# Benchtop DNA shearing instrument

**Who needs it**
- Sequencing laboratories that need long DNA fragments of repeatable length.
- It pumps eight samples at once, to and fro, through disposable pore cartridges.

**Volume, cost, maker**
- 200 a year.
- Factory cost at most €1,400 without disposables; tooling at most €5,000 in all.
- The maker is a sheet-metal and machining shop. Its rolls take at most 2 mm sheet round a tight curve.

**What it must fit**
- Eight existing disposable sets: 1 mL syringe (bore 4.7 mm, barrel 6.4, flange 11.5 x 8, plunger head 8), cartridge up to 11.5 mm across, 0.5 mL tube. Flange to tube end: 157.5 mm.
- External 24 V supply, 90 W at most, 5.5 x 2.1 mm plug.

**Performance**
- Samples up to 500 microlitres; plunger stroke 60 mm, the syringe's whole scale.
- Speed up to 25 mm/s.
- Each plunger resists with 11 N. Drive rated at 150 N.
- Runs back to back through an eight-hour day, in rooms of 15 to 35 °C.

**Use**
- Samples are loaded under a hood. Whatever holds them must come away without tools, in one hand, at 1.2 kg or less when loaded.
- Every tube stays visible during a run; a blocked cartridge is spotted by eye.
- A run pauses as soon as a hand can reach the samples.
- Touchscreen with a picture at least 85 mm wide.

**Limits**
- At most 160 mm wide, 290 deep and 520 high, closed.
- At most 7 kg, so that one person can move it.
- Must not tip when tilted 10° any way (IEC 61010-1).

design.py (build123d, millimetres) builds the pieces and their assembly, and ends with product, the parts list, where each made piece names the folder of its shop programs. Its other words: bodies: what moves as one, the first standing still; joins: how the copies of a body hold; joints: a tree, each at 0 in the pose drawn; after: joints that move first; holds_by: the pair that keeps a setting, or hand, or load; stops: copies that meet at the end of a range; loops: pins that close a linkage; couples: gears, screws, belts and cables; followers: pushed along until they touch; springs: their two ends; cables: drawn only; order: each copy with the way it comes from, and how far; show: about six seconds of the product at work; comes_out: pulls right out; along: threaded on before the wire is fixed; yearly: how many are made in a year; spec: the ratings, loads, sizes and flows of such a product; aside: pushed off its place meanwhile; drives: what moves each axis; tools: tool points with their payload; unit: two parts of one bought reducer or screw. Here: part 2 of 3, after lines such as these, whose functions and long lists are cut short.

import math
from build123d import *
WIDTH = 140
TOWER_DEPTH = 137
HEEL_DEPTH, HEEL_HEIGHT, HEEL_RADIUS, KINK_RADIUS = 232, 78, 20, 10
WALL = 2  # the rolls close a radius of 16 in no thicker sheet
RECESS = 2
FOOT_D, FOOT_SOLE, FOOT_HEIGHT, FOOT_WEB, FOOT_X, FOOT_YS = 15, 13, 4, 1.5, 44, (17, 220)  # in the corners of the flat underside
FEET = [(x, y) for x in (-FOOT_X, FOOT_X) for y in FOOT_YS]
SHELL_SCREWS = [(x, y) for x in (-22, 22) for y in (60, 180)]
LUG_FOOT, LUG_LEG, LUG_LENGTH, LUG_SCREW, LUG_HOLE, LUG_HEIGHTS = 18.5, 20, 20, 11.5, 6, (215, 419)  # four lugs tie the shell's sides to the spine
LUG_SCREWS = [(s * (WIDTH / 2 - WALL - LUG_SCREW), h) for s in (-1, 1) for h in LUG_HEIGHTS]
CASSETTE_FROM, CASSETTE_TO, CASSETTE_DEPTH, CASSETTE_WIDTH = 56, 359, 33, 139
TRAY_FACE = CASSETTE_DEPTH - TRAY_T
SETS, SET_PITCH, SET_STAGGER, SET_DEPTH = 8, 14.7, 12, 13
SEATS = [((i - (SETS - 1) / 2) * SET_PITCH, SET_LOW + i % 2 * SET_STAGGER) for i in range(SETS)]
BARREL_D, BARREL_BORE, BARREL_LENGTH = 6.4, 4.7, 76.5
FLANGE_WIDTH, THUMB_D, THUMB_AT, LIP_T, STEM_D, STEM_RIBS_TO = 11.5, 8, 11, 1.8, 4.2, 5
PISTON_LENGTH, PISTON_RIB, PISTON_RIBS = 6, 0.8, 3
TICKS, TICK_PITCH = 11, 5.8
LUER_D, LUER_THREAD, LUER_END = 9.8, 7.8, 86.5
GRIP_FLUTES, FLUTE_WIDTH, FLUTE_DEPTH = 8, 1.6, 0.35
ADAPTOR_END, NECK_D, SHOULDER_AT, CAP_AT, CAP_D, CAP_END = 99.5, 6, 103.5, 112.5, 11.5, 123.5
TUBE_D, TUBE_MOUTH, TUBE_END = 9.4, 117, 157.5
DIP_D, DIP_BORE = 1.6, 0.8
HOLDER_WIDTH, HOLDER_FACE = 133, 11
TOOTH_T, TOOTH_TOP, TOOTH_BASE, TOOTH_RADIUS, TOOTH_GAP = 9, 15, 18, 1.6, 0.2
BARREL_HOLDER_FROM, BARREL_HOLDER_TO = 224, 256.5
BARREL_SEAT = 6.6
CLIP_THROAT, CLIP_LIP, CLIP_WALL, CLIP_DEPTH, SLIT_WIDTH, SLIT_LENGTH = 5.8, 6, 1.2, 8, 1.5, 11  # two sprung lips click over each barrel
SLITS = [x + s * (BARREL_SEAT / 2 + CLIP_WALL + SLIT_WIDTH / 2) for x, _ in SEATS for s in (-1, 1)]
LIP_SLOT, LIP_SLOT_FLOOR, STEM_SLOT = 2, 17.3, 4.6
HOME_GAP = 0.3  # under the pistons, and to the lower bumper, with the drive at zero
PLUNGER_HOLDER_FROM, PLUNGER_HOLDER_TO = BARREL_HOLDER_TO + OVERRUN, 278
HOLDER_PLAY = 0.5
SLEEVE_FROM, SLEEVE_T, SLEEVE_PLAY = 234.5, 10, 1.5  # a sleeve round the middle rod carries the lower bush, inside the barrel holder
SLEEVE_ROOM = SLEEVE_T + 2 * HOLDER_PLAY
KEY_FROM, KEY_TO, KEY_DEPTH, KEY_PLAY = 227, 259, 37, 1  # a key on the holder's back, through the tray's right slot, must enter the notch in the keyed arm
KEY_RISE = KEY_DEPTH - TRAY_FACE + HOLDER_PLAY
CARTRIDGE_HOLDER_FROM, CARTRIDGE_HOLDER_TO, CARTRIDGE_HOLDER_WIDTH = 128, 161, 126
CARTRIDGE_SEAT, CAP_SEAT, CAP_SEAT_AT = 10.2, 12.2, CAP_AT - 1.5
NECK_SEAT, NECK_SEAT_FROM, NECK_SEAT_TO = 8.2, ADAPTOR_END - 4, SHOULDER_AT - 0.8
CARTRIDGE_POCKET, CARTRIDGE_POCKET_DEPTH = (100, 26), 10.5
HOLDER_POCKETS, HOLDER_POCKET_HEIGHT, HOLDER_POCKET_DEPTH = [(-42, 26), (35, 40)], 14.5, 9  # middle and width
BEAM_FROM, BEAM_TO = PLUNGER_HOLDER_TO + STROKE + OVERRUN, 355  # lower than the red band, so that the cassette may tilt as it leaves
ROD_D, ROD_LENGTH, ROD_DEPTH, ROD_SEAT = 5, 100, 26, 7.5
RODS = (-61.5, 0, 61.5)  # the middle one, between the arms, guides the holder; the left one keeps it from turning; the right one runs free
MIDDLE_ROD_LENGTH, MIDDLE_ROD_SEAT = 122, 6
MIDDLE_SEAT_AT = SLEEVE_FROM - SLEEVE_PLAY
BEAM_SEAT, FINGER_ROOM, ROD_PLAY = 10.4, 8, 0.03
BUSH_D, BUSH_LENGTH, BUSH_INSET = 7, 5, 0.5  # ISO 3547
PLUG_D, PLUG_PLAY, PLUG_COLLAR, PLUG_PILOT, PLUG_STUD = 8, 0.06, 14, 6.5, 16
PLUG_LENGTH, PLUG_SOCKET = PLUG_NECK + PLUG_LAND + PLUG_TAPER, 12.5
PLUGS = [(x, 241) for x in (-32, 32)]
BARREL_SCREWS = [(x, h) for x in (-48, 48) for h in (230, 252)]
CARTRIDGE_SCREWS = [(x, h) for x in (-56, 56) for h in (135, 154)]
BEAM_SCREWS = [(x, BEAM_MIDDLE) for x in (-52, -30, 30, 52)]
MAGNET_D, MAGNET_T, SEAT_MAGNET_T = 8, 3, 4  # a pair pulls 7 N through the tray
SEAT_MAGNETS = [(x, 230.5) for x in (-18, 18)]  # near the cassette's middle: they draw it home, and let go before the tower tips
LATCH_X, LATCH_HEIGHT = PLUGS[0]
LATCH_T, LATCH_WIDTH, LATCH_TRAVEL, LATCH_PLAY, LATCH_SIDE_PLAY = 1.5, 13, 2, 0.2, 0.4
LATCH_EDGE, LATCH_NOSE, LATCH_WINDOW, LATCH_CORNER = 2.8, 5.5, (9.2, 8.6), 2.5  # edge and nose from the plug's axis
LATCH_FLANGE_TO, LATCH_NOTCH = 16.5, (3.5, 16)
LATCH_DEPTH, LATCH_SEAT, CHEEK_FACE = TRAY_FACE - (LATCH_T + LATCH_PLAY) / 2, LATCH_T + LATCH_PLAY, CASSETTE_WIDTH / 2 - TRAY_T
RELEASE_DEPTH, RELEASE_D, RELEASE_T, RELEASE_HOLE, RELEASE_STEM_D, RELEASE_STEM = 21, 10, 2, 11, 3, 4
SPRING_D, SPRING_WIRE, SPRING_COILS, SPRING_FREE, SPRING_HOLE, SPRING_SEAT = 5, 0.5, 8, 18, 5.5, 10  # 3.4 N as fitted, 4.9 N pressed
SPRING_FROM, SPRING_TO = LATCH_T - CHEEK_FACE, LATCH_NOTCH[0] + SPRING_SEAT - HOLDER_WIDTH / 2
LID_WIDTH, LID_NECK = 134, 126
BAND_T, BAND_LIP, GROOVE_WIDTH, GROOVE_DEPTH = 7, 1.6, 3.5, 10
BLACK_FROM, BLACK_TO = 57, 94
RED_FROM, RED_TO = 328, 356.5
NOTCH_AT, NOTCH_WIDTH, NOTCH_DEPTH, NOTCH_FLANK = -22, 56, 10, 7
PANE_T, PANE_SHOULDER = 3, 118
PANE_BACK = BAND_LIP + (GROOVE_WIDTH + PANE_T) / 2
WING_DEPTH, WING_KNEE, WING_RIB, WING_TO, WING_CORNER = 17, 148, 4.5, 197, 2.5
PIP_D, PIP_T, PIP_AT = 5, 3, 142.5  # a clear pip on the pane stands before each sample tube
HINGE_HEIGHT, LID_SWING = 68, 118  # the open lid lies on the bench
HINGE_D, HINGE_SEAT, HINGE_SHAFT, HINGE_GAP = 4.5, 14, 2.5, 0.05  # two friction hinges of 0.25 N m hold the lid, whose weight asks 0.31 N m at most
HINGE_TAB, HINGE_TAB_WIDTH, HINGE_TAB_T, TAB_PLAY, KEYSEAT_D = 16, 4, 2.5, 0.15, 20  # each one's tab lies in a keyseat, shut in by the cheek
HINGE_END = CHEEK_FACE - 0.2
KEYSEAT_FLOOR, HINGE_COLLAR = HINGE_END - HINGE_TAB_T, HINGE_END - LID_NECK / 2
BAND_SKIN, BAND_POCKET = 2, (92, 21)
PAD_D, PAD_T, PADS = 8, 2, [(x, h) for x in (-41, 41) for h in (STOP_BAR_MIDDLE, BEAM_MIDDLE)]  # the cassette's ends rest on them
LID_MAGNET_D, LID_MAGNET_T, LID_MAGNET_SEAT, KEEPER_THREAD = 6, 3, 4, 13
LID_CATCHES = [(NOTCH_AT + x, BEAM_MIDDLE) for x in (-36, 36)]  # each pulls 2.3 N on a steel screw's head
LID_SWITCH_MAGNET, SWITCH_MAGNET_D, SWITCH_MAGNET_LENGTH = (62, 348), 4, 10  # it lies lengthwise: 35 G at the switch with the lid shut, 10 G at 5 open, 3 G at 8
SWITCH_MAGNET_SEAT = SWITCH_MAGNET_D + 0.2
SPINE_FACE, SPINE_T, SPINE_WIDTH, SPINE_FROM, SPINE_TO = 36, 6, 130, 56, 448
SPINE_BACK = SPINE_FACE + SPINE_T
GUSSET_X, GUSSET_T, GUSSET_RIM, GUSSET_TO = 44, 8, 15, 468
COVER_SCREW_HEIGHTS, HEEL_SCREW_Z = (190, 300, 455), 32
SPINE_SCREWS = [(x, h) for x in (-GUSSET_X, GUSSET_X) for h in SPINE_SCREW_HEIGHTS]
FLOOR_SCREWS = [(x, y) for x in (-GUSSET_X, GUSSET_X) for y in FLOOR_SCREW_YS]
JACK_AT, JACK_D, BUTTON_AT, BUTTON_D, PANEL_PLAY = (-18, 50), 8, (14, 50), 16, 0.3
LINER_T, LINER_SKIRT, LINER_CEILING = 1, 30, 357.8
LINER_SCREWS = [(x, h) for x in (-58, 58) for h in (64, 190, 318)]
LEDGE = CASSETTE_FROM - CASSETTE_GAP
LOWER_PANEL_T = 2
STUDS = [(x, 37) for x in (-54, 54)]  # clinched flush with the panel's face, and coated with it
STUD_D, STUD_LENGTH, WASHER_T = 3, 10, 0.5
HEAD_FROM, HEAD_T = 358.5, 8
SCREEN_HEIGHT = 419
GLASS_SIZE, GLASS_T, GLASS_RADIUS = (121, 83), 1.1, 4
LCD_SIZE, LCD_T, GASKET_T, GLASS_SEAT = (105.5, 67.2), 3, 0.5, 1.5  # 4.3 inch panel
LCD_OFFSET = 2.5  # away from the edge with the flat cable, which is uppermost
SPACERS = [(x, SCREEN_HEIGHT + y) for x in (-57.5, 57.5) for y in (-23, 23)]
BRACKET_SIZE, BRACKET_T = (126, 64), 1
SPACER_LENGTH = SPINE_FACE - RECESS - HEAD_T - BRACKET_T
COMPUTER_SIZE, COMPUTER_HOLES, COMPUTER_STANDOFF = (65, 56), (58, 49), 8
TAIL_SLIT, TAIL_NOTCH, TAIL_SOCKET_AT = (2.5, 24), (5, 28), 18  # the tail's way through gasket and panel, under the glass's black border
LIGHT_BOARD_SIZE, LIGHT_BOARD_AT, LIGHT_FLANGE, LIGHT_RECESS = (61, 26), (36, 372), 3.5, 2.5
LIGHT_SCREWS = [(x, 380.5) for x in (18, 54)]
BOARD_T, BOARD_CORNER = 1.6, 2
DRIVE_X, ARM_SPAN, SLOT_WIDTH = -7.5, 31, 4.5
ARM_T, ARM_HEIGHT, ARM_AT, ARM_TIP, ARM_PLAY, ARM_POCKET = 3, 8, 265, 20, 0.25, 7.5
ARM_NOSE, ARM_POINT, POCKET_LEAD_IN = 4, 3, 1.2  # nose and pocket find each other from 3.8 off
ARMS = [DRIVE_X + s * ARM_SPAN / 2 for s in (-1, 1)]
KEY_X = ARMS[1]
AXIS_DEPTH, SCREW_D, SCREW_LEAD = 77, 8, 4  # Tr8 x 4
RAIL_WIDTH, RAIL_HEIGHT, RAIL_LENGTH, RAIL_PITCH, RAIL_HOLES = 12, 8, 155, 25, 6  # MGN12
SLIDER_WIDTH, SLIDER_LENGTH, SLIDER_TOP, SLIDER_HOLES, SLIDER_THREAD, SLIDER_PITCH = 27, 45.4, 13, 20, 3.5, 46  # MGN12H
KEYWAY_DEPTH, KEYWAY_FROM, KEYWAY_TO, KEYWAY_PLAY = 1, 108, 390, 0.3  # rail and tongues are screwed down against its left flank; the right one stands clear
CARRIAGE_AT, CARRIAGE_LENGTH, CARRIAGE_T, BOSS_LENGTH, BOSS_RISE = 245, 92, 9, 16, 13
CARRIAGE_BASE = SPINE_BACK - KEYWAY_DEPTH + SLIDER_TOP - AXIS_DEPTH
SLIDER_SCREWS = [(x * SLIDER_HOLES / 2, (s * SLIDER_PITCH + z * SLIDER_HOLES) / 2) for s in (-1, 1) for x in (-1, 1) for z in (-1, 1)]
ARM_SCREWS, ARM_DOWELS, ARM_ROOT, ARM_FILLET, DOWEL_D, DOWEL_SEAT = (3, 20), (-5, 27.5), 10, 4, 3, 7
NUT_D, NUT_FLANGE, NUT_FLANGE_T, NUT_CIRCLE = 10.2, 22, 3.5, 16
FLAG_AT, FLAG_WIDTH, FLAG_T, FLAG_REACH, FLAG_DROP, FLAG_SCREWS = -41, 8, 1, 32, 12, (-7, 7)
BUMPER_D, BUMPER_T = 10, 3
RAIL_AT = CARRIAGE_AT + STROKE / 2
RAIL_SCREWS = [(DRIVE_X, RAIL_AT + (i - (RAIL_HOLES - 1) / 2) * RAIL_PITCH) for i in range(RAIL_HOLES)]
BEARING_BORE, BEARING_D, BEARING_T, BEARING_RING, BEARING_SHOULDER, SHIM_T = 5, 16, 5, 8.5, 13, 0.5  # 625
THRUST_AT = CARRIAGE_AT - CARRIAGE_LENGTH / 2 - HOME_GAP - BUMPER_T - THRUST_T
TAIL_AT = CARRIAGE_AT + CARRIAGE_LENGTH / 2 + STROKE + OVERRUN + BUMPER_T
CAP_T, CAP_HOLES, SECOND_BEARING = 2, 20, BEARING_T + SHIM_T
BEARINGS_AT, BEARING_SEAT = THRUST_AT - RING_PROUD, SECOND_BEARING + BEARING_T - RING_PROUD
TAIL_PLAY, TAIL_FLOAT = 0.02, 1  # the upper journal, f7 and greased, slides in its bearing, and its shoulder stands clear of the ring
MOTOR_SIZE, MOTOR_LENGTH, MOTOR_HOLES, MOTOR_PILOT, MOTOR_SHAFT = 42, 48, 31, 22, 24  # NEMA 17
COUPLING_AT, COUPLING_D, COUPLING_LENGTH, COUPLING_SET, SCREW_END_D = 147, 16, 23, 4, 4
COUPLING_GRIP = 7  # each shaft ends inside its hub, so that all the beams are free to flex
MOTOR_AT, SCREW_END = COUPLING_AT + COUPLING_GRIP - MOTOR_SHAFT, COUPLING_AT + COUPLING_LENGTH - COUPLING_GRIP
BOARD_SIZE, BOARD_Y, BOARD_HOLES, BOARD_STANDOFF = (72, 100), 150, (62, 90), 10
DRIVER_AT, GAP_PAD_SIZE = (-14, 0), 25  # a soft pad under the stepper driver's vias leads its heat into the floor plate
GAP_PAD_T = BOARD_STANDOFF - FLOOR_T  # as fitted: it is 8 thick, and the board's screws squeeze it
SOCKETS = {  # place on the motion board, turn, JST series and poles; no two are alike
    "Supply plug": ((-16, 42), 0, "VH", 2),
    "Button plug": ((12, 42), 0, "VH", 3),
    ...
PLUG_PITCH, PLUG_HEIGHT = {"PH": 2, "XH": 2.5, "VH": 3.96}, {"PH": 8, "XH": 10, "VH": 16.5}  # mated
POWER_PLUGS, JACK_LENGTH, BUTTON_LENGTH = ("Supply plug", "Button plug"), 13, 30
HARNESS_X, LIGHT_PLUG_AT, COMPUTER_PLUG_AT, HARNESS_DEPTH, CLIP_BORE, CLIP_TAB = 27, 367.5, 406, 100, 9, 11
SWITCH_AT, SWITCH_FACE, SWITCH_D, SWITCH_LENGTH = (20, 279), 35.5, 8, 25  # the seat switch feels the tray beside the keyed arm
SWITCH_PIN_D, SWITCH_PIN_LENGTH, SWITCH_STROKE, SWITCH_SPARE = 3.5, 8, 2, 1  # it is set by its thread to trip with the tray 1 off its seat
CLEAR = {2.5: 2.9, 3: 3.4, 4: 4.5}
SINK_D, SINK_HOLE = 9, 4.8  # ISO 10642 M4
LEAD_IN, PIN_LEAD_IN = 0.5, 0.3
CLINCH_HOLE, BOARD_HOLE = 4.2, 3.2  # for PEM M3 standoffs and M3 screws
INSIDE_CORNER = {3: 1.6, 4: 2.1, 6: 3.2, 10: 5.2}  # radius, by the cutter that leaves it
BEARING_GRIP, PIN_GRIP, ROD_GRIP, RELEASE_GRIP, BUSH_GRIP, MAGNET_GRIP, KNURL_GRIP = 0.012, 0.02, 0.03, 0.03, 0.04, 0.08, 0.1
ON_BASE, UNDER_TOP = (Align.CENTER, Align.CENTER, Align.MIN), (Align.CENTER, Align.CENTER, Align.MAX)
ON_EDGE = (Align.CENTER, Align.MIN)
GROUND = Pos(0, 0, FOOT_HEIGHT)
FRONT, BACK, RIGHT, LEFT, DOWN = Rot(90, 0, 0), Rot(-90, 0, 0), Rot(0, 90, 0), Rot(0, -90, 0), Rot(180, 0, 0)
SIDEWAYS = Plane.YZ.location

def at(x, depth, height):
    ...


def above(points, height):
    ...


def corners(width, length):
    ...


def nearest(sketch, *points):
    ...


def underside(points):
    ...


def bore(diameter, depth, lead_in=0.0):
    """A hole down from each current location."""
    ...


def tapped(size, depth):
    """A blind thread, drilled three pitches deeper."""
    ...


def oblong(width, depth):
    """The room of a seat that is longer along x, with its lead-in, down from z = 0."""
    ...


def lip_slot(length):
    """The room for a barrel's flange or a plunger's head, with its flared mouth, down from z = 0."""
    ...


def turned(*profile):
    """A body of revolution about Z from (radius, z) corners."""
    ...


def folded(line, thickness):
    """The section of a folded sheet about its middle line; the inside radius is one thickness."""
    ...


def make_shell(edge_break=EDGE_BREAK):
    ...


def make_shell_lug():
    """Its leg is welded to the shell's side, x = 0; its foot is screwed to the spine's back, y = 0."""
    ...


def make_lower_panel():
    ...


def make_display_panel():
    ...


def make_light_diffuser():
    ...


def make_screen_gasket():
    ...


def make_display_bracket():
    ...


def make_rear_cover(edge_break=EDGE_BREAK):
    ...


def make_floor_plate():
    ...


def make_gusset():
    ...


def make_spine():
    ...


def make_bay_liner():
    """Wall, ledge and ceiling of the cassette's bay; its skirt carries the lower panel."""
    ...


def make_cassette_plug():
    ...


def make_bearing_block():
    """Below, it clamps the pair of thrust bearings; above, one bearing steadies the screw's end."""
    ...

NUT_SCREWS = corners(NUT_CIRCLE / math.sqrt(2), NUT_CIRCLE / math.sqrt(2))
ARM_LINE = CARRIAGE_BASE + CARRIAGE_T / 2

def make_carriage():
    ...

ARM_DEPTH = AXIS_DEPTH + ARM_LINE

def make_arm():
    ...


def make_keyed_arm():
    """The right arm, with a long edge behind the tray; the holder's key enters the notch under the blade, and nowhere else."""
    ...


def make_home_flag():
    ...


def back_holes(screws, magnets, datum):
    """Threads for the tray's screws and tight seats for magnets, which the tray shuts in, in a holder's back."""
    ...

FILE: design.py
def make_cartridge_holder():
    length, face = CARTRIDGE_HOLDER_TO - CARTRIDGE_HOLDER_FROM, TRAY_FACE - SET_DEPTH
    with BuildPart() as holder:
        with BuildSketch():
            Rectangle(CARTRIDGE_HOLDER_WIDTH, length, align=ON_EDGE)
        extrude(amount=face)
        with BuildSketch(Plane.XY.offset(face)):
            with Locations(*[(x, 0) for x, _ in SEATS]):
                Rectangle(NECK_SEAT, length, align=ON_EDGE)
            with Locations(*above(SEATS, CARTRIDGE_HOLDER_FROM + NECK_SEAT_TO)):
                RectangleRounded(CARTRIDGE_SEAT, 2 * length, INSIDE_CORNER[4], align=(Align.CENTER, Align.MAX))
            with Locations(*above(SEATS, CARTRIDGE_HOLDER_FROM + NECK_SEAT_FROM)):
                RectangleRounded(CARTRIDGE_SEAT, length, INSIDE_CORNER[4], align=ON_EDGE)
        extrude(amount=-CARTRIDGE_SEAT / 2, mode=Mode.SUBTRACT)
        with BuildSketch(Plane.XY.offset(face)):
            with Locations(*above(SEATS, CARTRIDGE_HOLDER_FROM + CAP_SEAT_AT)):
                RectangleRounded(CAP_SEAT, length, INSIDE_CORNER[4], align=(Align.CENTER, Align.MAX))
        extrude(amount=-CAP_SEAT / 2, mode=Mode.SUBTRACT)
        with BuildSketch():
            with Locations((0, length / 2)):
                RectangleRounded(*CARTRIDGE_POCKET, INSIDE_CORNER[10])
        extrude(amount=CARTRIDGE_POCKET_DEPTH, mode=Mode.SUBTRACT)
        back_holes(CARTRIDGE_SCREWS, [], CARTRIDGE_HOLDER_FROM)
    return holder.part


def castellation(grow):
    """All that lies under the stepped parting of barrel holder and plunger holder, from its lower level."""
    teeth = [[(x - TOOTH_BASE / 2 - grow, 0), (x - TOOTH_TOP / 2 - grow, SET_STAGGER), (x + TOOTH_TOP / 2 + grow, SET_STAGGER), (x + TOOTH_BASE / 2 + grow, 0)] for x, _ in SEATS[1::2]]
    steps, half = sum(teeth, []), HOLDER_WIDTH / 2
    with BuildSketch() as shape:
        Polygon((-half, BARREL_HOLDER_FROM - BARREL_HOLDER_TO), (half, BARREL_HOLDER_FROM - BARREL_HOLDER_TO), (half, 0), *steps[::-1], (-half, 0), align=None)
        fillet(nearest(shape, *steps), TOOTH_RADIUS)
    return shape.sketch


def sleeve_outline(grow, datum):
    """The plunger holder's sleeve and the key's lower end, as seen from the front."""
    left, inner, right = RODS[1] - SLEEVE_T / 2 - grow, KEY_X - ARM_T / 2 - grow, KEY_X + ARM_T / 2 + grow
    end, tip, top = SLEEVE_FROM - grow - datum, KEY_FROM - grow - datum, KEY_TO - datum
    with BuildSketch() as shape:
        Polygon((left, top), (left, end), (inner, end), (inner, tip), (right, tip), (right, top), align=None)
        fillet(nearest(shape, (inner, end)), INSIDE_CORNER[4])
        fillet(nearest(shape, (left, end), (inner, tip), (right, tip)), KEY_PLAY + grow)
    return shape.sketch


def make_barrel_holder():
    face, axis = TRAY_FACE - HOLDER_FACE, TRAY_FACE - SET_DEPTH
    length, flange_slot = BARREL_HOLDER_TO - BARREL_HOLDER_FROM, lip_slot(FLANGE_WIDTH)
    with BuildPart() as holder:
        with BuildSketch():
            Rectangle(HOLDER_WIDTH, length, align=(Align.CENTER, Align.MAX))
        extrude(amount=face - TOOTH_T)
        extrude(Pos(0, 0, face - TOOTH_T) * castellation(0), TOOTH_T, dir=(0, 0, 1))
        with Locations(*[Pos(x, SET_STAGGER, axis) * BACK for x, _ in SEATS]):
            bore(BARREL_SEAT, length + SET_STAGGER)
        with BuildSketch(Plane.XY.offset(face)):
            with Locations(*[(x, CLIP_LIP - length - 1) for x, _ in SEATS]):
                RectangleRounded(BARREL_SEAT, 2 * length, INSIDE_CORNER[4], align=ON_EDGE)
        extrude(amount=axis - face, mode=Mode.SUBTRACT)
        with BuildSketch(Plane.XY.offset(face)):
            with Locations(*[(x, -length) for x, _ in SEATS]):
                RectangleRounded(CLIP_THROAT, 2 * SLIT_LENGTH, INSIDE_CORNER[4])
            with Locations(*[(x, -length) for x in SLITS]):
                SlotOverall(2 * SLIT_LENGTH, SLIT_WIDTH, rotation=90)
        extrude(amount=-CLIP_DEPTH, mode=Mode.SUBTRACT)
        with Locations(*[(x, y, face) for x, y in above(SEATS, BARREL_HOLDER_TO + LIP_T / 2)]):
            add(flange_slot, mode=Mode.SUBTRACT)
        extrude(sleeve_outline(SLEEVE_PLAY, BARREL_HOLDER_TO), SLEEVE_ROOM, dir=(0, 0, 1), mode=Mode.SUBTRACT)
        latch = LATCH_HEIGHT - BARREL_HOLDER_TO
        for end, depth in ((LATCH_X + LATCH_NOSE + LATCH_TRAVEL, LATCH_SEAT), (LATCH_NOTCH[0] - HOLDER_WIDTH / 2, LATCH_NOTCH[1])):
            with BuildSketch():
                with Locations((end, latch)):
                    RectangleRounded(HOLDER_WIDTH / 2, LATCH_WIDTH + LATCH_SIDE_PLAY, INSIDE_CORNER[4], align=(Align.MAX, Align.CENTER))
            extrude(amount=depth, mode=Mode.SUBTRACT)  # the latch's way, and the room for its flange
        with Locations(Pos(SPRING_TO - SPRING_SEAT, latch, TRAY_FACE - RELEASE_DEPTH) * LEFT):
            bore(SPRING_HOLE, SPRING_SEAT)
        rods, sockets = [Pos(x, 0, TRAY_FACE - ROD_DEPTH) * BACK for x in RODS], underside(above(PLUGS, BARREL_HOLDER_TO))
        with Locations(Pos(0, MIDDLE_SEAT_AT - BARREL_HOLDER_TO) * rods[1]):
            bore(ROD_D - ROD_GRIP, MIDDLE_ROD_SEAT, PIN_LEAD_IN)
        with Locations(rods[2]):
            bore(ROD_D - ROD_GRIP, ROD_SEAT, LEAD_IN)
        add(rods[0] * oblong(ROD_D + ROD_PLAY, ROD_SEAT), mode=Mode.SUBTRACT)
        with Locations(Pos(0, 0, LATCH_SEAT) * sockets[0]):
            bore(PLUG_D, PLUG_SOCKET - LATCH_SEAT, LEAD_IN)
        add(sockets[1] * oblong(PLUG_D, PLUG_SOCKET), mode=Mode.SUBTRACT)
        back_holes(BARREL_SCREWS, SEAT_MAGNETS, BARREL_HOLDER_TO)
    return holder.part


def make_latch():
    """x = 0 is the left plug's axis; the slide lies along x, and its flange points to the front, -y."""
    flange = LATCH_T / 2 - CHEEK_FACE - LATCH_X
    with BuildPart() as latch:
        extrude(folded([(LATCH_NOSE, 0), (flange, 0), (flange, LATCH_FLANGE_TO - LATCH_DEPTH)], LATCH_T), LATCH_WIDTH / 2, both=True)
        fillet(latch.edges().filter_by(Axis.Y).group_by(Axis.X)[-1] + latch.edges().filter_by(Axis.X).group_by(Axis.Y)[0], LATCH_CORNER)
        with BuildSketch(Plane.XZ):
            with Locations((LATCH_EDGE, 0)):
                RectangleRounded(*LATCH_WINDOW, LATCH_T, align=(Align.MAX, Align.CENTER))
        extrude(amount=LATCH_T, both=True, mode=Mode.SUBTRACT)
        with Locations(Pos(flange - LATCH_T / 2, RELEASE_DEPTH - LATCH_DEPTH, 0) * LEFT):
            bore(RELEASE_STEM_D, LATCH_T)
    return latch.part


def make_latch_button():
    """Its stem is pressed through the latch's flange, and centres the spring."""
    stem, head = (RELEASE_STEM_D + RELEASE_GRIP) / 2, RELEASE_D / 2
    with BuildPart() as button:
        turned((0, -RELEASE_STEM), (stem - PIN_LEAD_IN, -RELEASE_STEM), (stem, PIN_LEAD_IN - RELEASE_STEM), (stem, 0), (head, 0),
               (head, RELEASE_T - LEAD_IN), (head - LEAD_IN, RELEASE_T), (0, RELEASE_T))
    return button.part


def make_latch_spring():
    with BuildPart() as spring:
        Cylinder(SPRING_D / 2, SPRING_TO - SPRING_FROM, align=ON_BASE)
        Hole(SPRING_D / 2 - SPRING_WIRE)
    return spring.part


def make_plunger_holder():
    back = TRAY_FACE - HOLDER_PLAY
    face, length = back - HOLDER_FACE, PLUNGER_HOLDER_TO - PLUNGER_HOLDER_FROM
    heads, head_slot = above(SEATS, PLUNGER_HOLDER_FROM - THUMB_AT - LIP_T / 2), lip_slot(THUMB_D)
    with BuildPart() as holder:
        with BuildSketch():
            Rectangle(HOLDER_WIDTH, length, align=ON_EDGE)
        extrude(amount=face)
        extrude(Pos(0, 0, face) * castellation(TOOTH_GAP), TOOTH_T + HOLDER_PLAY, dir=(0, 0, -1), mode=Mode.SUBTRACT)
        with BuildSketch() as sleeve:
            Rectangle(HOLDER_WIDTH, length, align=ON_EDGE)
            add(sleeve_outline(0, PLUNGER_HOLDER_FROM))
            fillet(nearest(sleeve, (RODS[1] - SLEEVE_T / 2, 0), (KEY_X + ARM_T / 2, 0)), INSIDE_CORNER[4])
        extrude(amount=SLEEVE_T)
        with Locations(*[(x, y, face) for x, y in heads]):
            add(head_slot, mode=Mode.SUBTRACT)
        with BuildSketch(Plane.XY.offset(face)):
            with Locations(*heads):
                Rectangle(STEM_SLOT, length, align=(Align.CENTER, Align.MAX))
        extrude(amount=HOLDER_FACE - SET_DEPTH - STEM_SLOT / 2, mode=Mode.SUBTRACT)
        with Locations(*[Pos(x, length, back - ROD_DEPTH) * BACK for x in RODS[:2]]):
            bore(BUSH_D, length, PIN_LEAD_IN)
        with Locations(Pos(RODS[1], SLEEVE_FROM - PLUNGER_HOLDER_FROM, back - ROD_DEPTH) * FRONT):
            bore(BUSH_D, PLUNGER_HOLDER_FROM - SLEEVE_FROM, PIN_LEAD_IN)
        with Locations(Pos(RODS[2], length, back - ROD_DEPTH) * BACK):
            bore(ROD_D + 0.5, length)  # the right rod backs the holder while a set is pressed in
        with BuildSketch() as pockets:
            with Locations(*[(x, ARM_AT - PLUNGER_HOLDER_FROM) for x in ARMS]):
                RectangleRounded(ARM_POCKET, ARM_HEIGHT + ARM_PLAY, INSIDE_CORNER[4])
        extrude(amount=back - ARM_TIP + 1, mode=Mode.SUBTRACT)
        mouths = holder.faces().sort_by(Axis.Z)[0].inner_wires()
        chamfer([e for mouth in mouths for e in mouth.edges()], POCKET_LEAD_IN)
        with BuildSketch():
            for x, width in HOLDER_POCKETS:
                with Locations((x, length / 2)):
                    RectangleRounded(width, HOLDER_POCKET_HEIGHT, INSIDE_CORNER[6])
        extrude(amount=HOLDER_POCKET_DEPTH, mode=Mode.SUBTRACT)
        with BuildSketch():
            with Locations((KEY_X, KEY_FROM - PLUNGER_HOLDER_FROM)):
                RectangleRounded(ARM_T, KEY_TO - KEY_FROM, KEY_PLAY, align=ON_EDGE)
        extrude(amount=-KEY_RISE)
    return holder.part


def make_top_beam():
    length, face = BEAM_TO - BEAM_FROM, TRAY_FACE - BAND_T
    with BuildPart() as beam:
        with BuildSketch():
            Rectangle(HOLDER_WIDTH, length, align=ON_EDGE)
        extrude(amount=face)
        with BuildSketch(Plane.XY.offset(face)):
            with Locations((NOTCH_AT, 0)):
                Rectangle(NOTCH_WIDTH, length, align=ON_EDGE)
        extrude(amount=-FINGER_ROOM, mode=Mode.SUBTRACT)  # behind the lid's notch
        with Locations(*[(x, y, face) for x, y in above(LID_CATCHES, BEAM_FROM)]):
            tapped(4, KEEPER_THREAD)
            bore(4, KEEPER_THREAD, (SINK_D - 4) / 2)
        rods = [Pos(x, 0, TRAY_FACE - ROD_DEPTH) * FRONT for x in RODS]
        with Locations(*rods[1:]):
            bore(ROD_D + ROD_PLAY, BEAM_SEAT, LEAD_IN)
        add(rods[0] * oblong(ROD_D + ROD_PLAY, BEAM_SEAT), mode=Mode.SUBTRACT)
        back_holes(BEAM_SCREWS, [], BEAM_FROM)
    return beam.part


def pane_groove(y):
    with Locations((0, y, BAND_T - BAND_LIP)):
        Box(LID_WIDTH, 2 * GROOVE_DEPTH, GROOVE_WIDTH, align=UNDER_TOP, mode=Mode.SUBTRACT)


def make_red_band():
    length, half = RED_TO - RED_FROM, NOTCH_WIDTH / 2
    notch = [(NOTCH_AT - half, length), (NOTCH_AT - half + NOTCH_FLANK, length - NOTCH_DEPTH), (NOTCH_AT + half - NOTCH_FLANK, length - NOTCH_DEPTH), (NOTCH_AT + half, length)]
    with BuildPart() as band:
        with BuildSketch() as face:
            Rectangle(LID_WIDTH, length, align=ON_EDGE)
            Polygon(*notch, align=None, mode=Mode.SUBTRACT)
            fillet(nearest(face, *notch), INSIDE_CORNER[4])
        extrude(amount=BAND_T)
        pane_groove(0)
        with Locations(*underside(above(LID_CATCHES, RED_FROM))):
            bore(LID_MAGNET_D + 0.1, LID_MAGNET_SEAT)
        with BuildSketch():
            with Locations(*above([LID_SWITCH_MAGNET], RED_FROM)):
                RectangleRounded(SWITCH_MAGNET_D + 0.1, SWITCH_MAGNET_LENGTH + 2 * INSIDE_CORNER[3], INSIDE_CORNER[3])
        extrude(amount=SWITCH_MAGNET_SEAT, mode=Mode.SUBTRACT)
    return band.part


def make_black_band():
    length = BLACK_TO - BLACK_FROM
    with BuildPart() as band:
        with BuildSketch():
            Rectangle(LID_NECK, length, align=ON_EDGE)
        extrude(amount=BAND_T)
        pane_groove(length)
        with BuildSketch():
            with Locations((0, (length - GROOVE_DEPTH) / 2)):
                RectangleRounded(*BAND_POCKET, INSIDE_CORNER[10])
        extrude(amount=BAND_T - BAND_SKIN, mode=Mode.SUBTRACT)
        with Locations(*[Pos(s * LID_NECK / 2, HINGE_HEIGHT - BLACK_FROM, BAND_T / 2) * turn for s, turn in ((-1, LEFT), (1, RIGHT))]):
            bore(HINGE_D - KNURL_GRIP, HINGE_SEAT, PIN_LEAD_IN)
    return band.part


PANE_FROM = BLACK_TO - GROOVE_DEPTH


def make_lid_pane():
    with BuildPart() as pane:
        with BuildSketch() as outline:
            Rectangle(LID_NECK, PANE_SHOULDER - PANE_FROM, align=ON_EDGE)
            with Locations((0, PANE_SHOULDER - PANE_FROM)):
                Rectangle(LID_WIDTH, RED_FROM + GROOVE_DEPTH - PANE_SHOULDER, align=ON_EDGE)
            fillet(nearest(outline, *[(s * LID_NECK / 2, PANE_SHOULDER - PANE_FROM) for s in (-1, 1)]), 0.8)
        extrude(amount=PANE_T)
    return pane.part


def make_lid_wing():
    depth, knee, top = WING_DEPTH - PANE_BACK, WING_KNEE - PANE_SHOULDER, WING_TO - PANE_SHOULDER
    bends = [(depth, 0), (depth, knee), (WING_RIB, knee + depth - WING_RIB), (WING_RIB, top)]
    with BuildPart() as wing:
        with BuildSketch() as outline:
            Polygon((0, 0), *bends, (0, top), align=None)
            fillet(nearest(outline, *bends), WING_CORNER)
        extrude(amount=PANE_T / 2, both=True)
    return wing.part


# The circuit boards


def make_motion_board():
    with BuildPart() as board:
        with BuildSketch():
            RectangleRounded(*BOARD_SIZE, BOARD_CORNER)
            with Locations(*corners(*BOARD_HOLES)):
                Circle(BOARD_HOLE / 2, mode=Mode.SUBTRACT)
            for place, _, series, poles in map(SOCKETS.get, POWER_PLUGS):
                with Locations(place), GridLocations(PLUG_PITCH[series], 0, poles, 1):
                    Circle(1.7 / 2, mode=Mode.SUBTRACT)  # JST VH pins
        extrude(amount=BOARD_T)
    return board.part


LIGHT_BOARD_HOLES = [(x - LIGHT_BOARD_AT[0], h - LIGHT_BOARD_AT[1]) for x, h in LIGHT_SCREWS]


def make_light_board():
    with BuildPart() as board:
        with BuildSketch():
            RectangleRounded(*LIGHT_BOARD_SIZE, BOARD_CORNER)
            with Locations(*LIGHT_BOARD_HOLES):
                Circle(BOARD_HOLE / 2, mode=Mode.SUBTRACT)
        extrude(amount=BOARD_T)
    return board.part


# The disposable set; z = 0 is the top of the barrel's flange


def grip_flutes(start, length):
    with Locations((0, 0, start)), PolarLocations(LUER_D / 2, GRIP_FLUTES):
        Box(2 * FLUTE_DEPTH, FLUTE_WIDTH, length, align=ON_BASE, mode=Mode.SUBTRACT)


def make_syringe_barrel():
    outer, inner = BARREL_D / 2, BARREL_BORE / 2
    with BuildPart() as barrel:
        with BuildSketch():
            SlotOverall(FLANGE_WIDTH, THUMB_D)
            Circle(inner, mode=Mode.SUBTRACT)
        extrude(amount=-LIP_T)
        turned((inner, 0), (outer, 0), (outer, -BARREL_LENGTH), (LUER_D / 2, -BARREL_LENGTH - 2), (LUER_D / 2, -LUER_END),
               (LUER_THREAD / 2, -LUER_END), (LUER_THREAD / 2, 7.5 - LUER_END), (2.25, 7.5 - LUER_END), (1.98, -1.5 - LUER_END),  # 6 % Luer taper
               (0.9, -1.5 - LUER_END), (0.9, -BARREL_LENGTH), (inner, -BARREL_LENGTH))
        with Locations(*[(0, -outer, HOME_GAP + PISTON_LENGTH - BARREL_LENGTH + i * TICK_PITCH) for i in range(TICKS)]):
            Box(BARREL_D, 0.5, 0.4, mode=Mode.SUBTRACT)
        grip_flutes(1.5 - LUER_END, LUER_END - BARREL_LENGTH - 1.5)
    return barrel.part


PISTON_AT = HOME_GAP - BARREL_LENGTH


def make_syringe_plunger():
    with BuildPart() as plunger:
        with BuildSketch(Plane.XY.offset(STEM_RIBS_TO)):
            Rectangle(STEM_D, 1)
            Rectangle(1, STEM_D)
        extrude(amount=PISTON_AT + PISTON_LENGTH - STEM_RIBS_TO)
        with Locations((0, 0, THUMB_AT)):
            Cylinder(STEM_D / 2, THUMB_AT - STEM_RIBS_TO, align=UNDER_TOP)
            Cylinder(THUMB_D / 2, LIP_T, align=ON_BASE)
        with Locations((0, 0, PISTON_AT + PISTON_LENGTH)):
            Cylinder(1.2, 4, align=UNDER_TOP)
    return plunger.part


def make_syringe_piston():
    seal, waist = BARREL_BORE / 2, BARREL_BORE / 2 - 0.3
    with BuildPart() as piston:
        Cylinder(waist, PISTON_LENGTH, align=ON_BASE)
        with Locations(*[(0, 0, i * (PISTON_LENGTH - PISTON_RIB) / (PISTON_RIBS - 1)) for i in range(PISTON_RIBS)]):
            Cylinder(seal, PISTON_RIB, align=ON_BASE)
        with Locations((0, 0, PISTON_LENGTH)):
            bore(2.4, 4)
    return piston.part


def make_luer_adaptor():
    top = 7 - LUER_END
    with BuildPart() as adaptor:
        turned((2.24, top), (LUER_THREAD / 2, top), (LUER_THREAD / 2, -LUER_END - 1), (LUER_D / 2, -LUER_END - 3), (LUER_D / 2, -LUER_END - 6),
               (3.8, -LUER_END - 7.5), (3.8, -ADAPTOR_END), (NECK_D / 2, -ADAPTOR_END), (NECK_D / 2, 6 - ADAPTOR_END), (0.9, 6 - ADAPTOR_END),
               (0.9, -LUER_END - 2), (1.97, -LUER_END - 2))
        grip_flutes(-ADAPTOR_END, ADAPTOR_END - LUER_END)
    return adaptor.part


def make_pore_cartridge():
    with BuildPart() as cartridge:
        turned((0.9, 6 - ADAPTOR_END), (NECK_D / 2, 6 - ADAPTOR_END), (NECK_D / 2, -SHOULDER_AT), (LUER_D / 2 - 0.5, -SHOULDER_AT),
               (LUER_D / 2, -SHOULDER_AT - 0.5), (LUER_D / 2, -CAP_AT), (CAP_D / 2, -CAP_AT), (CAP_D / 2, -CAP_END), (TUBE_D / 2, -CAP_END),
               (TUBE_D / 2, -TUBE_MOUTH), (DIP_D / 2, -TUBE_MOUTH), (DIP_D / 2, -CAP_AT), (0.3, -CAP_AT), (0.3, 2 - CAP_AT), (0.9, 2 - CAP_AT))
        with Locations((0, 0, -CAP_END)), PolarLocations(CAP_D / 2, 12, 15):
            Box(0.6, 1.2, CAP_END - CAP_AT - 1, align=ON_BASE, mode=Mode.SUBTRACT)
        with Locations((0, 3, -SHOULDER_AT)), Locations((0, 0.6)):
            bore(0.6, TUBE_MOUTH - SHOULDER_AT)  # the tube's vent
    return cartridge.part


def make_dip_tube():
    with BuildPart() as tube:
        turned((DIP_BORE / 2, -CAP_AT), (DIP_D / 2, -CAP_AT), (DIP_D / 2, 4 - TUBE_END), (DIP_BORE / 2, 4 - TUBE_END))
    return tube.part


def make_sample_tube():
    outer, inner = TUBE_D / 2, TUBE_D / 2 - 0.7
    with BuildPart() as tube:
        turned((inner, -TUBE_MOUTH), (outer, -TUBE_MOUTH), (outer, -CAP_END - 2.5), (outer + 0.6, -CAP_END - 2.5), (outer + 0.6, -CAP_END - 4),
               (outer, -CAP_END - 4), (outer, -TUBE_END), (inner, -TUBE_END), (inner, 17 - TUBE_END), (1.6, 2 - TUBE_END), (0, 2 - TUBE_END),
               (0, 3 - TUBE_END), (1.1, 3 - TUBE_END), (inner - 0.5, 19 - TUBE_END), (inner, 20 - TUBE_END))
    return tube.part


# Bought units


def make_rail():
    with BuildPart() as rail:
        Box(RAIL_WIDTH, RAIL_LENGTH, RAIL_HEIGHT, align=ON_BASE)
        with Locations(*[(s * RAIL_WIDTH / 2, 0, RAIL_HEIGHT - 2.5) for s in (-1, 1)]):
            Box(2, RAIL_LENGTH, 2, mode=Mode.SUBTRACT)
        with Locations((0, 0, RAIL_HEIGHT)), GridLocations(0, RAIL_PITCH, 1, RAIL_HOLES):
            bore(3.5, RAIL_HEIGHT)
            bore(6, 4.5)
    return rail.part

def make_rail_block():
    with BuildPart() as block:
        with Locations((0, 0, SLIDER_TOP)):
            Box(SLIDER_WIDTH, SLIDER_LENGTH - 13, SLIDER_TOP - 3, align=UNDER_TOP)
        with Locations((0, 0, SLIDER_TOP - 0.4)):
            Box(SLIDER_WIDTH - 1, SLIDER_LENGTH, SLIDER_TOP - 3.4, align=UNDER_TOP)
        Box(RAIL_WIDTH + 0.1, SLIDER_LENGTH, RAIL_HEIGHT + 0.05, align=ON_BASE, mode=Mode.SUBTRACT)
        with Locations(*[(s * RAIL_WIDTH / 2, 0, RAIL_HEIGHT - 2.5) for s in (-1, 1)]):
            Box(1.9, SLIDER_LENGTH, 1.9)
        with Locations(*[(x, y, SLIDER_TOP) for x, y in corners(SLIDER_HOLES, SLIDER_HOLES)]):
            bore(3, SLIDER_THREAD)
    return block.part


def shaft_flat(radius, start, length):
    with Locations((0, radius, start)):
        Box(2 * radius, 1, length, align=ON_BASE, mode=Mode.SUBTRACT)


def make_lead_screw():
    """Bought with its ends turned; z = 0 is the lower face of the thrust bearings."""
    end, shoulder, tail = SCREW_END - BEARINGS_AT, 2 * BEARING_T + SHIM_T, TAIL_AT + SECOND_BEARING - THRUST_AT
    journal, sliding, stub = BEARING_BORE / 2, (BEARING_BORE - TAIL_PLAY) / 2, SCREW_END_D / 2
    with BuildPart() as screw:
        turned((0, end), (stub - 0.6, end), (stub, end + 0.6), (stub, -9), (journal, -8.5), (journal, shoulder), (SCREW_D / 2, shoulder),
               (SCREW_D / 2, tail - TAIL_FLOAT), (sliding, tail - TAIL_FLOAT), (sliding, tail + BEARING_T + 1), (stub, tail + BEARING_T + 1.5), (0, tail + BEARING_T + 1.5))
        shaft_flat(stub, end, COUPLING_GRIP + 1)
    return screw.part


def make_screw_nut():
    with BuildPart() as nut:
        Cylinder(NUT_FLANGE / 2, NUT_FLANGE_T, align=ON_BASE)
        with Locations((0, 0, -10)):
            Cylinder(NUT_D / 2, 30, align=ON_BASE)
        Hole(SCREW_D / 2 + 0.03)
        with Locations(*NUT_SCREWS):
            Hole(CLEAR[3] / 2)
    return nut.part


def make_motor():
    with BuildPart() as motor:
        Box(MOTOR_SIZE, MOTOR_SIZE, MOTOR_LENGTH, align=UNDER_TOP)
        chamfer(motor.edges().filter_by(Axis.Z), 4)
        Cylinder(MOTOR_PILOT / 2, 2, align=ON_BASE)
        with Locations((0, MOTOR_SIZE / 2 + 3, 6 - MOTOR_LENGTH)):
            Box(16, 6, 6)
        with Locations((0, 0, 2)):
            bore(5.1, MOTOR_LENGTH)
        with Locations((0, 0, -9)):
            bore(22.4, MOTOR_LENGTH - 18)
        with Locations(*corners(MOTOR_HOLES, MOTOR_HOLES)):
            bore(3, 5)
    return motor.part


def make_motor_rotor():
    with BuildPart() as rotor:
        turned((0, 3 - MOTOR_LENGTH), (2.5, 3 - MOTOR_LENGTH), (2.5, 9.05 - MOTOR_LENGTH), (11, 9.05 - MOTOR_LENGTH), (11, -9.05), (2.5, -9.05),
               (2.5, MOTOR_SHAFT - 0.3), (2.2, MOTOR_SHAFT), (0, MOTOR_SHAFT))
        shaft_flat(2.5, MOTOR_SHAFT - 15, 15)
    return rotor.part


def make_coupling():
    with BuildPart() as coupling:
        Cylinder(COUPLING_D / 2, COUPLING_LENGTH, align=ON_BASE)
        Hole(SCREW_END_D / 2)
        with Locations(DOWN):
            bore(5, COUPLING_LENGTH / 2 + 0.5)
        with Locations(*[Pos(0, COUPLING_D / 2, z) * BACK for z in (COUPLING_SET, COUPLING_LENGTH - COUPLING_SET)]):
            bore(3, COUPLING_D / 2)
        for i, z in enumerate((8.5, 10.5, 12.5, 14.5)):
            with Locations((4 * (-1) ** i, 0, z)):
                Box(COUPLING_D, COUPLING_D, 0.5, mode=Mode.SUBTRACT)
    return coupling.part


def make_touch_glass():
    with BuildPart() as glass:
        with BuildSketch():
            RectangleRounded(*GLASS_SIZE, GLASS_RADIUS)
        extrude(amount=GLASS_T)
    return glass.part


def make_lcd():
    with BuildPart() as lcd:
        Box(*LCD_SIZE, LCD_T, align=UNDER_TOP)
    return lcd.part


def make_gap_pad():
    with BuildPart() as pad:
        Box(GAP_PAD_SIZE, GAP_PAD_SIZE, GAP_PAD_T, align=UNDER_TOP)
    return pad.part


def make_display_computer():
    """Its parts look toward -z."""
    with BuildPart() as computer:
        with BuildSketch():
            RectangleRounded(*COMPUTER_SIZE, 3)
            with Locations(*corners(*COMPUTER_HOLES)):
                Circle(CLEAR[2.5] / 2, mode=Mode.SUBTRACT)
        extrude(amount=-BOARD_T)
        for (x, y), size in (((0, 3), (14, 14, 2)), ((2, -17), (12, 9, 1.2)), ((0, 22), (15, 10, 5)), ((3 - COMPUTER_SIZE[0] / 2, 0), (6, 26, 2.5)),
                             ((3 - COMPUTER_SIZE[0] / 2, TAIL_SOCKET_AT), (6, 7, 2.5)), ((HARNESS_X, COMPUTER_PLUG_AT - SCREEN_HEIGHT), (6, 12.5, PLUG_HEIGHT["XH"]))):
            with Locations((x, y, -BOARD_T)):
                Box(*size, align=UNDER_TOP)
    return computer.part


def make_home_sensor():
    with BuildPart() as sensor:
        with BuildSketch():
            SlotOverall(26, 7)
            with Locations((2, 9)):
                Rectangle(10, 12)
            with Locations((-9.5, 0), (9.5, 0)):
                Circle(BOARD_HOLE / 2, mode=Mode.SUBTRACT)
        extrude(amount=3)
        Box(13, 6.4, 14.5, align=ON_BASE)
        with Locations((0, 0, 5.5)):
            Box(5, 7, 10, align=ON_BASE, mode=Mode.SUBTRACT)
        with Locations((2, 11)):
            Box(10, 6, PLUG_HEIGHT["XH"], align=ON_BASE)
    return sensor.part


def make_seat_switch():
    with BuildPart() as switch:
        Cylinder(SWITCH_D / 2, SWITCH_LENGTH, align=ON_BASE)
        with Locations(DOWN):
            bore(SWITCH_PIN_D + 0.1, SWITCH_PIN_LENGTH - SWITCH_FACE + CASSETTE_DEPTH + SWITCH_SPARE)
    return switch.part


def make_hinge_pin():
    """The fixed part of a friction hinge: tab, collar and the shaft that the barrel grips."""
    with BuildPart() as pin:
        with BuildSketch():
            with Locations((HINGE_TAB / 2, 0)):
                SlotCenterToCenter(HINGE_TAB, HINGE_TAB_WIDTH)
        extrude(amount=HINGE_TAB_T)
        Cylinder(HINGE_D / 2, HINGE_COLLAR - HINGE_GAP, align=ON_BASE)
        Cylinder(HINGE_SHAFT / 2, HINGE_COLLAR + HINGE_SEAT, align=ON_BASE)
    return pin.part


def make_power_button():
    with BuildPart() as button:
        turned((0, 1), (6, 1), (6, 1.5), (8, 1.5), (9, 0.5), (9, 0), (BUTTON_D / 2, 0), (BUTTON_D / 2, -12), (6.5, -12), (6.5, 4 - BUTTON_LENGTH), (0, 4 - BUTTON_LENGTH))
        with Locations((-2, 0, 4 - BUTTON_LENGTH), (2, 0, 4 - BUTTON_LENGTH)):
            Box(0.6, 2.8, 4, align=UNDER_TOP)
    return button.part


def make_supply_socket():
    with BuildPart() as socket:
        turned((0, -9), (0, -7), (2.8, -7), (2.8, 2), (5, 2), (5, 0), (4, 0), (4, -8), (3.25, -8), (3.25, -JACK_LENGTH), (0, -JACK_LENGTH))
    return socket.part


def make_plug(series, poles):
    """A keyed header with its plug in it."""
    pitch, height = PLUG_PITCH[series], PLUG_HEIGHT[series]
    with BuildPart() as plug:
        Box((poles + 1) * pitch, 2.3 * pitch, 0.7 * height, align=ON_BASE)
        Box(poles * pitch + 1, 1.6 * pitch, height, align=ON_BASE)
    return plug.part


def make_power_plug(series, poles):
    with BuildPart() as plug:
        Box(poles * PLUG_PITCH[series], 8.5, 3.2, align=ON_BASE)
        Box(poles * PLUG_PITCH[series], 6.5, PLUG_HEIGHT[series], align=ON_BASE)
    return plug.part


def make_cable_clip():
    with BuildPart() as clip:
        with BuildSketch():
            Circle(CLIP_BORE / 2 + 1)
            with Locations((CLIP_BORE / 2, -(CLIP_TAB + 4) / 2)):
                Rectangle(2, CLIP_TAB + 4)
            Circle(CLIP_BORE / 2, mode=Mode.SUBTRACT)
        extrude(amount=5, both=True)
        with Locations(Pos(CLIP_BORE / 2 + 1, -CLIP_TAB) * RIGHT):
            bore(CLEAR[3], 2)
    return clip.part


def make_foot():
    with BuildPart() as foot:
        turned((CLEAR[3] / 2, 0), (FOOT_D / 2, 0), (FOOT_SOLE / 2, -FOOT_HEIGHT), (3.5, -FOOT_HEIGHT), (3.5, -FOOT_WEB), (CLEAR[3] / 2, -FOOT_WEB))
    return foot.part


def make_bumper(diameter, height):
    with BuildPart() as bumper:
        Cone(0.42 * diameter, diameter / 2, height, align=UNDER_TOP)
    return bumper.part


def make_spacer():
    with BuildPart() as spacer:
        with BuildSketch():
            RegularPolygon(5.5 / 2, 6, major_radius=False)
        extrude(amount=-SPACER_LENGTH)
        Cylinder(3 / 2, 6, align=ON_BASE)
        with Locations(Pos(0, 0, -SPACER_LENGTH) * DOWN):
            bore(3, 8)
    return spacer.part


# Standard parts


def key_socket(across, top, depth):
    with BuildSketch(Plane.XY.offset(top)) as hexagon:
        RegularPolygon(across / 2, 6, major_radius=False)
    extrude(hexagon.sketch, -depth, mode=Mode.SUBTRACT)


def make_cap_screw(size, length):
    head, key = {2.5: (4.5, 2), 3: (5.5, 2.5), 4: (7, 3)}[size]
    with BuildPart() as screw:
        turned((0, -length), (size / 2, -length), (size / 2, 0), (head / 2, 0), (head / 2, size), (0, size))
        key_socket(key, size, size / 2)
    return screw.part


def make_button_screw(size, length):
    head, key = {3: (5.7, 2), 4: (7.6, 2.5)}[size]
    with BuildPart() as screw:
        turned((0, -length), (size / 2, -length), (size / 2, 0), (head / 2, 0), (0.45 * head, 0.22 * size), (0.22 * head, 0.55 * size), (0, 0.55 * size))
        key_socket(key, 0.55 * size, size / 3)
    return screw.part


def make_sunk_screw(length):
    with BuildPart() as screw:
        turned((0, -length), (2, -length), (2, -2.48), (4.48, 0), (0, 0))
        key_socket(2.5, 0, 1.5)
    return screw.part


def make_washer_screw():
    """M4 x 8, with a captive washer."""
    with BuildPart() as screw:
        turned((0, -7.2), (2, -7.2), (2, 0), (4.5, 0), (4.5, 0.8), (3.5, 0.8), (3.5, 4.8), (0, 4.8))
        key_socket(3, 4.8, 2)
    return screw.part


def make_set_screw():
    with BuildPart() as screw:
        Cylinder(3 / 2, 5, align=UNDER_TOP)
        key_socket(1.5, 0, 1.5)
    return screw.part


def make_nut(size, across, height):
    with BuildPart() as nut:
        with BuildSketch():
            RegularPolygon(across / 2, 6, major_radius=False)
            Circle(size / 2, mode=Mode.SUBTRACT)
        extrude(amount=height)
        Cone(across / 2, across / 2 + 2 * height, height, align=ON_BASE, mode=Mode.INTERSECT)
    return nut.part


def make_lock_nut():
    with BuildPart() as nut:
        add(make_nut(5, 8, 4.7))
        turned((2.5, 4.7), (3.75, 4.7), (3.2, 6.2), (2.5, 6.2))
    return nut.part


def make_ring(inside, outside, height):
    with BuildPart() as ring:
        with BuildSketch():
            Circle(outside / 2)
            if inside:
                Circle(inside / 2, mode=Mode.SUBTRACT)
        extrude(amount=height)
    return ring.part


def make_pin(diameter, length):
    with BuildPart() as pin:
        Cylinder(diameter / 2, length, align=ON_BASE)
        chamfer(pin.edges().filter_by(GeomType.CIRCLE), min(0.3, length / 20))
    return pin.part


def on_axis(height):
    return at(DRIVE_X, AXIS_DEPTH, height)


def facing(turn, depth, points):
    return [at(x, depth, h) * turn for x, h in points]


CARRIAGE = on_axis(CARRIAGE_AT)
HEAD_BACK = RECESS + HEAD_T
LIGHT_BOARD_BACK = HEAD_BACK + LIGHT_FLANGE + BOARD_T
COMPUTER_BACK = HEAD_BACK + COMPUTER_STANDOFF + BOARD_T
BOARD = GROUND * Pos(0, BOARD_Y, WALL + BOARD_STANDOFF)
HEEL_FACE = HEEL_DEPTH - RECESS
CLIP_X = GUSSET_X - GUSSET_T / 2 - CLIP_BORE / 2 - 1
SOCKET_PLACES = {name: BOARD * Pos(x, y, BOARD_T) * Rot(0, 0, turn) for name, ((x, y), turn, _, _) in SOCKETS.items()}
JACK = GROUND * Pos(JACK_AT[0], HEEL_FACE, JACK_AT[1]) * BACK
BUTTON = GROUND * Pos(BUTTON_AT[0], HEEL_FACE, BUTTON_AT[1]) * BACK

if __name__ == "__main__":
    gusset, wing, plug, spacer, foot = make_gusset(), make_lid_wing(), make_cassette_plug(), make_spacer(), make_foot()
    barrel, plunger, piston, adaptor = make_syringe_barrel(), make_syringe_plunger(), make_syringe_piston(), make_luer_adaptor()
    cartridge, dip_tube, sample_tube = make_pore_cartridge(), make_dip_tube(), make_sample_tube()
    bearing_block, rail_block, clip, bumper = make_bearing_block(), make_rail_block(), make_cable_clip(), make_bumper(BUMPER_D, BUMPER_T)
    inner_ring, outer_ring = make_ring(BEARING_BORE, BEARING_RING, BEARING_T), make_ring(BEARING_RING + 0.1, BEARING_D, BEARING_T)
    seat_magnet, cassette_magnet, lid_magnet = make_pin(MAGNET_D, SEAT_MAGNET_T), make_pin(MAGNET_D, MAGNET_T), make_pin(LID_MAGNET_D, LID_MAGNET_T)
    lug, pad, pip = make_shell_lug(), make_bumper(PAD_D, PAD_T), make_bumper(PIP_D, PIP_T)
    m3 = {length: make_cap_screw(3, length) for length in (8, 10, 12, 14)}
    button_m3 = {length: make_button_screw(3, length) for length in (5, 6, 8)}
    cover_screw = make_button_screw(4, 10)
    sets = [at(x, SET_DEPTH, h) for x, h in SEATS]
    bearings = [on_axis(h) for h in (BEARINGS_AT, BEARINGS_AT + SECOND_BEARING, TAIL_AT + BEARING_SEAT - BEARING_T)]
    flanks = [(-1, LEFT), (1, RIGHT)]
    hinges = [at(s * HINGE_END, BAND_T / 2, HINGE_HEIGHT) * Plane((0, 0, 0), (0, 0, 1), (-s, 0, 0)).location for s in (-1, 1)]
    computer_holes = [(x, SCREEN_HEIGHT + y) for x, y in corners(*COMPUTER_HOLES)]
    assembly = Compound(children=[
        GROUND * make_shell(),  # Shell-1
        *[at(s * (WIDTH / 2 - WALL), SPINE_BACK, h) * Rot(0, turn, 0) * lug for s, turn in ((-1, 180), (1, 0)) for h in LUG_HEIGHTS],  # Shell lug
        *[place * make_washer_screw() for place in facing(BACK, SPINE_BACK + WALL, LUG_SCREWS)],  # Lug screw
        GROUND * Pos(0, 0, WALL) * make_floor_plate(),  # Floor plate-1
        *[GROUND * Pos(x, 0, 0) * SIDEWAYS * gusset for x in (-GUSSET_X, GUSSET_X)],  # Gusset
        at(0, SPINE_BACK, SPINE_FROM) * FRONT * make_spine(),  # Spine-1
        at(0, SPINE_FACE, LEDGE) * make_bay_liner(),  # Bay liner-1
        at(0, RECESS + LOWER_PANEL_T, 0) * FRONT * make_lower_panel(),  # Lower panel-1
        GROUND * make_rear_cover(),  # Rear cover-1
        *[place * plug for place in facing(FRONT, SPINE_FACE - LINER_T, PLUGS)],  # Cassette plug
        *[place * make_ring(6.4, 12, 1.6) for place in facing(BACK, SPINE_BACK, PLUGS)],  # Plug washer
        *[place * make_nut(6, 10, 5.2) for place in facing(BACK, SPINE_BACK + 1.6, PLUGS)],  # Plug nut
        *[place * seat_magnet for place in facing(BACK, CASSETTE_DEPTH, SEAT_MAGNETS)],  # Seat magnet
        *[place * pad for place in facing(BACK, SPINE_FACE - LINER_T, PADS)],  # Seat pad
        *[place * make_ring(0, STUD_D, STUD_LENGTH) for place in facing(BACK, RECESS, STUDS)],  # Panel stud
        *[place * make_ring(3.2, 7, WASHER_T) for place in facing(BACK, RECESS + LOWER_PANEL_T + LINER_T, STUDS)],  # Panel washer
        *[place * make_nut(3, 5.5, 2.4) for place in facing(BACK, RECESS + LOWER_PANEL_T + LINER_T + WASHER_T, STUDS)],  # Panel nut
        *[place * button_m3[6] for place in facing(FRONT, SPINE_FACE - LINER_T, LINER_SCREWS)],  # Liner screw
        *[place * make_sunk_screw(14) for place in facing(FRONT, SPINE_FACE, SPINE_SCREWS)],  # Spine screw
        *[GROUND * Pos(x, y, WALL) * DOWN * make_sunk_screw(12) for x, y in FLOOR_SCREWS],  # Floor screw
        *[GROUND * Pos(x, y) * DOWN * button_m3[5] for x, y in SHELL_SCREWS],  # Shell screw
        *[GROUND * Pos(x, y) * foot for x, y in FEET],  # Foot
        *[GROUND * Pos(x, y, -FOOT_WEB) * DOWN * button_m3[6] for x, y in FEET],  # Foot screw
        *[at(x, TOWER_DEPTH - RECESS, h) * BACK * cover_screw for x in (-GUSSET_X, GUSSET_X) for h in COVER_SCREW_HEIGHTS],  # Cover screw
        *[GROUND * Pos(x, HEEL_FACE, HEEL_SCREW_Z) * BACK * cover_screw for x in (-GUSSET_X, GUSSET_X)],  # Cover screw
        at(0, HEAD_BACK, SCREEN_HEIGHT) * FRONT * make_display_panel(),  # Display panel-1
        at(0, RECESS + GLASS_SEAT, SCREEN_HEIGHT) * FRONT * make_screen_gasket(),  # Screen gasket-1
        at(0, RECESS + GLASS_SEAT - GASKET_T, SCREEN_HEIGHT) * FRONT * make_touch_glass(),  # Touch glass-1
        at(0, RECESS + GLASS_SEAT, SCREEN_HEIGHT + LCD_OFFSET) * FRONT * make_lcd(),  # LCD-1
        at(0, HEAD_BACK + BRACKET_T, SCREEN_HEIGHT) * FRONT * make_display_bracket(),  # Display bracket-1
        *[place * make_ring(2.5, CLINCH_HOLE, COMPUTER_STANDOFF) for place in facing(BACK, HEAD_BACK, computer_holes)],  # Computer standoff
        at(0, HEAD_BACK + COMPUTER_STANDOFF, SCREEN_HEIGHT) * FRONT * make_display_computer(),  # Display computer-1
        *[place * make_cap_screw(2.5, 6) for place in facing(BACK, COMPUTER_BACK, computer_holes)],  # Computer screw
        *[place * spacer for place in facing(FRONT, HEAD_BACK + BRACKET_T, SPACERS)],  # Head spacer
        *[place * m3[12] for place in facing(BACK, SPINE_BACK, SPACERS)],  # Head screw
        at(0, HEAD_BACK + LIGHT_FLANGE, SCREEN_HEIGHT) * FRONT * make_light_diffuser(),  # Light diffuser-1
        at(LIGHT_BOARD_AT[0], LIGHT_BOARD_BACK, LIGHT_BOARD_AT[1]) * FRONT * make_light_board(),  # Light board-1
        at(HARNESS_X, LIGHT_BOARD_BACK, LIGHT_PLUG_AT) * BACK * make_plug("XH", 5),  # Light board plug-1
        *[place * m3[10] for place in facing(BACK, LIGHT_BOARD_BACK, LIGHT_SCREWS)],  # Light screw
        at(DRIVE_X, SPINE_BACK - KEYWAY_DEPTH, RAIL_AT) * BACK * make_rail(),  # Rail-1
        *[at(DRIVE_X, SPINE_BACK - KEYWAY_DEPTH, CARRIAGE_AT + s * SLIDER_PITCH / 2) * BACK * rail_block for s in (-1, 1)],  # Rail block
        *[place * m3[8] for place in facing(BACK, SPINE_BACK - KEYWAY_DEPTH + RAIL_HEIGHT - 4.5, RAIL_SCREWS)],  # Rail screw
        CARRIAGE * make_carriage(),  # Carriage-1
        *[CARRIAGE * Pos(x, CARRIAGE_BASE + CARRIAGE_T, z) * BACK * m3[12] for x, z in SLIDER_SCREWS],  # Carriage screw
        at(ARMS[0], ARM_DEPTH, CARRIAGE_AT) * SIDEWAYS * make_arm(),  # Arm-1
        at(KEY_X, ARM_DEPTH, CARRIAGE_AT) * SIDEWAYS * make_keyed_arm(),  # Keyed arm-1
        *[CARRIAGE * Pos(s * (ARM_SPAN + ARM_T) / 2, ARM_LINE, z) * turn * m3[8] for s, turn in flanks for z in ARM_SCREWS],  # Arm screw
        *[CARRIAGE * Pos(s * (ARM_SPAN + ARM_T) / 2, ARM_LINE, z) * turn * DOWN * make_pin(DOWEL_D, 8) for s, turn in flanks for z in ARM_DOWELS],  # Arm dowel
        CARRIAGE * Pos(0, CARRIAGE_BASE + CARRIAGE_T, FLAG_AT) * make_home_flag(),  # Home flag-1
        *[CARRIAGE * Pos(x, CARRIAGE_BASE + CARRIAGE_T + FLAG_T, FLAG_AT) * BACK * m3[8] for x in FLAG_SCREWS],  # Flag screw
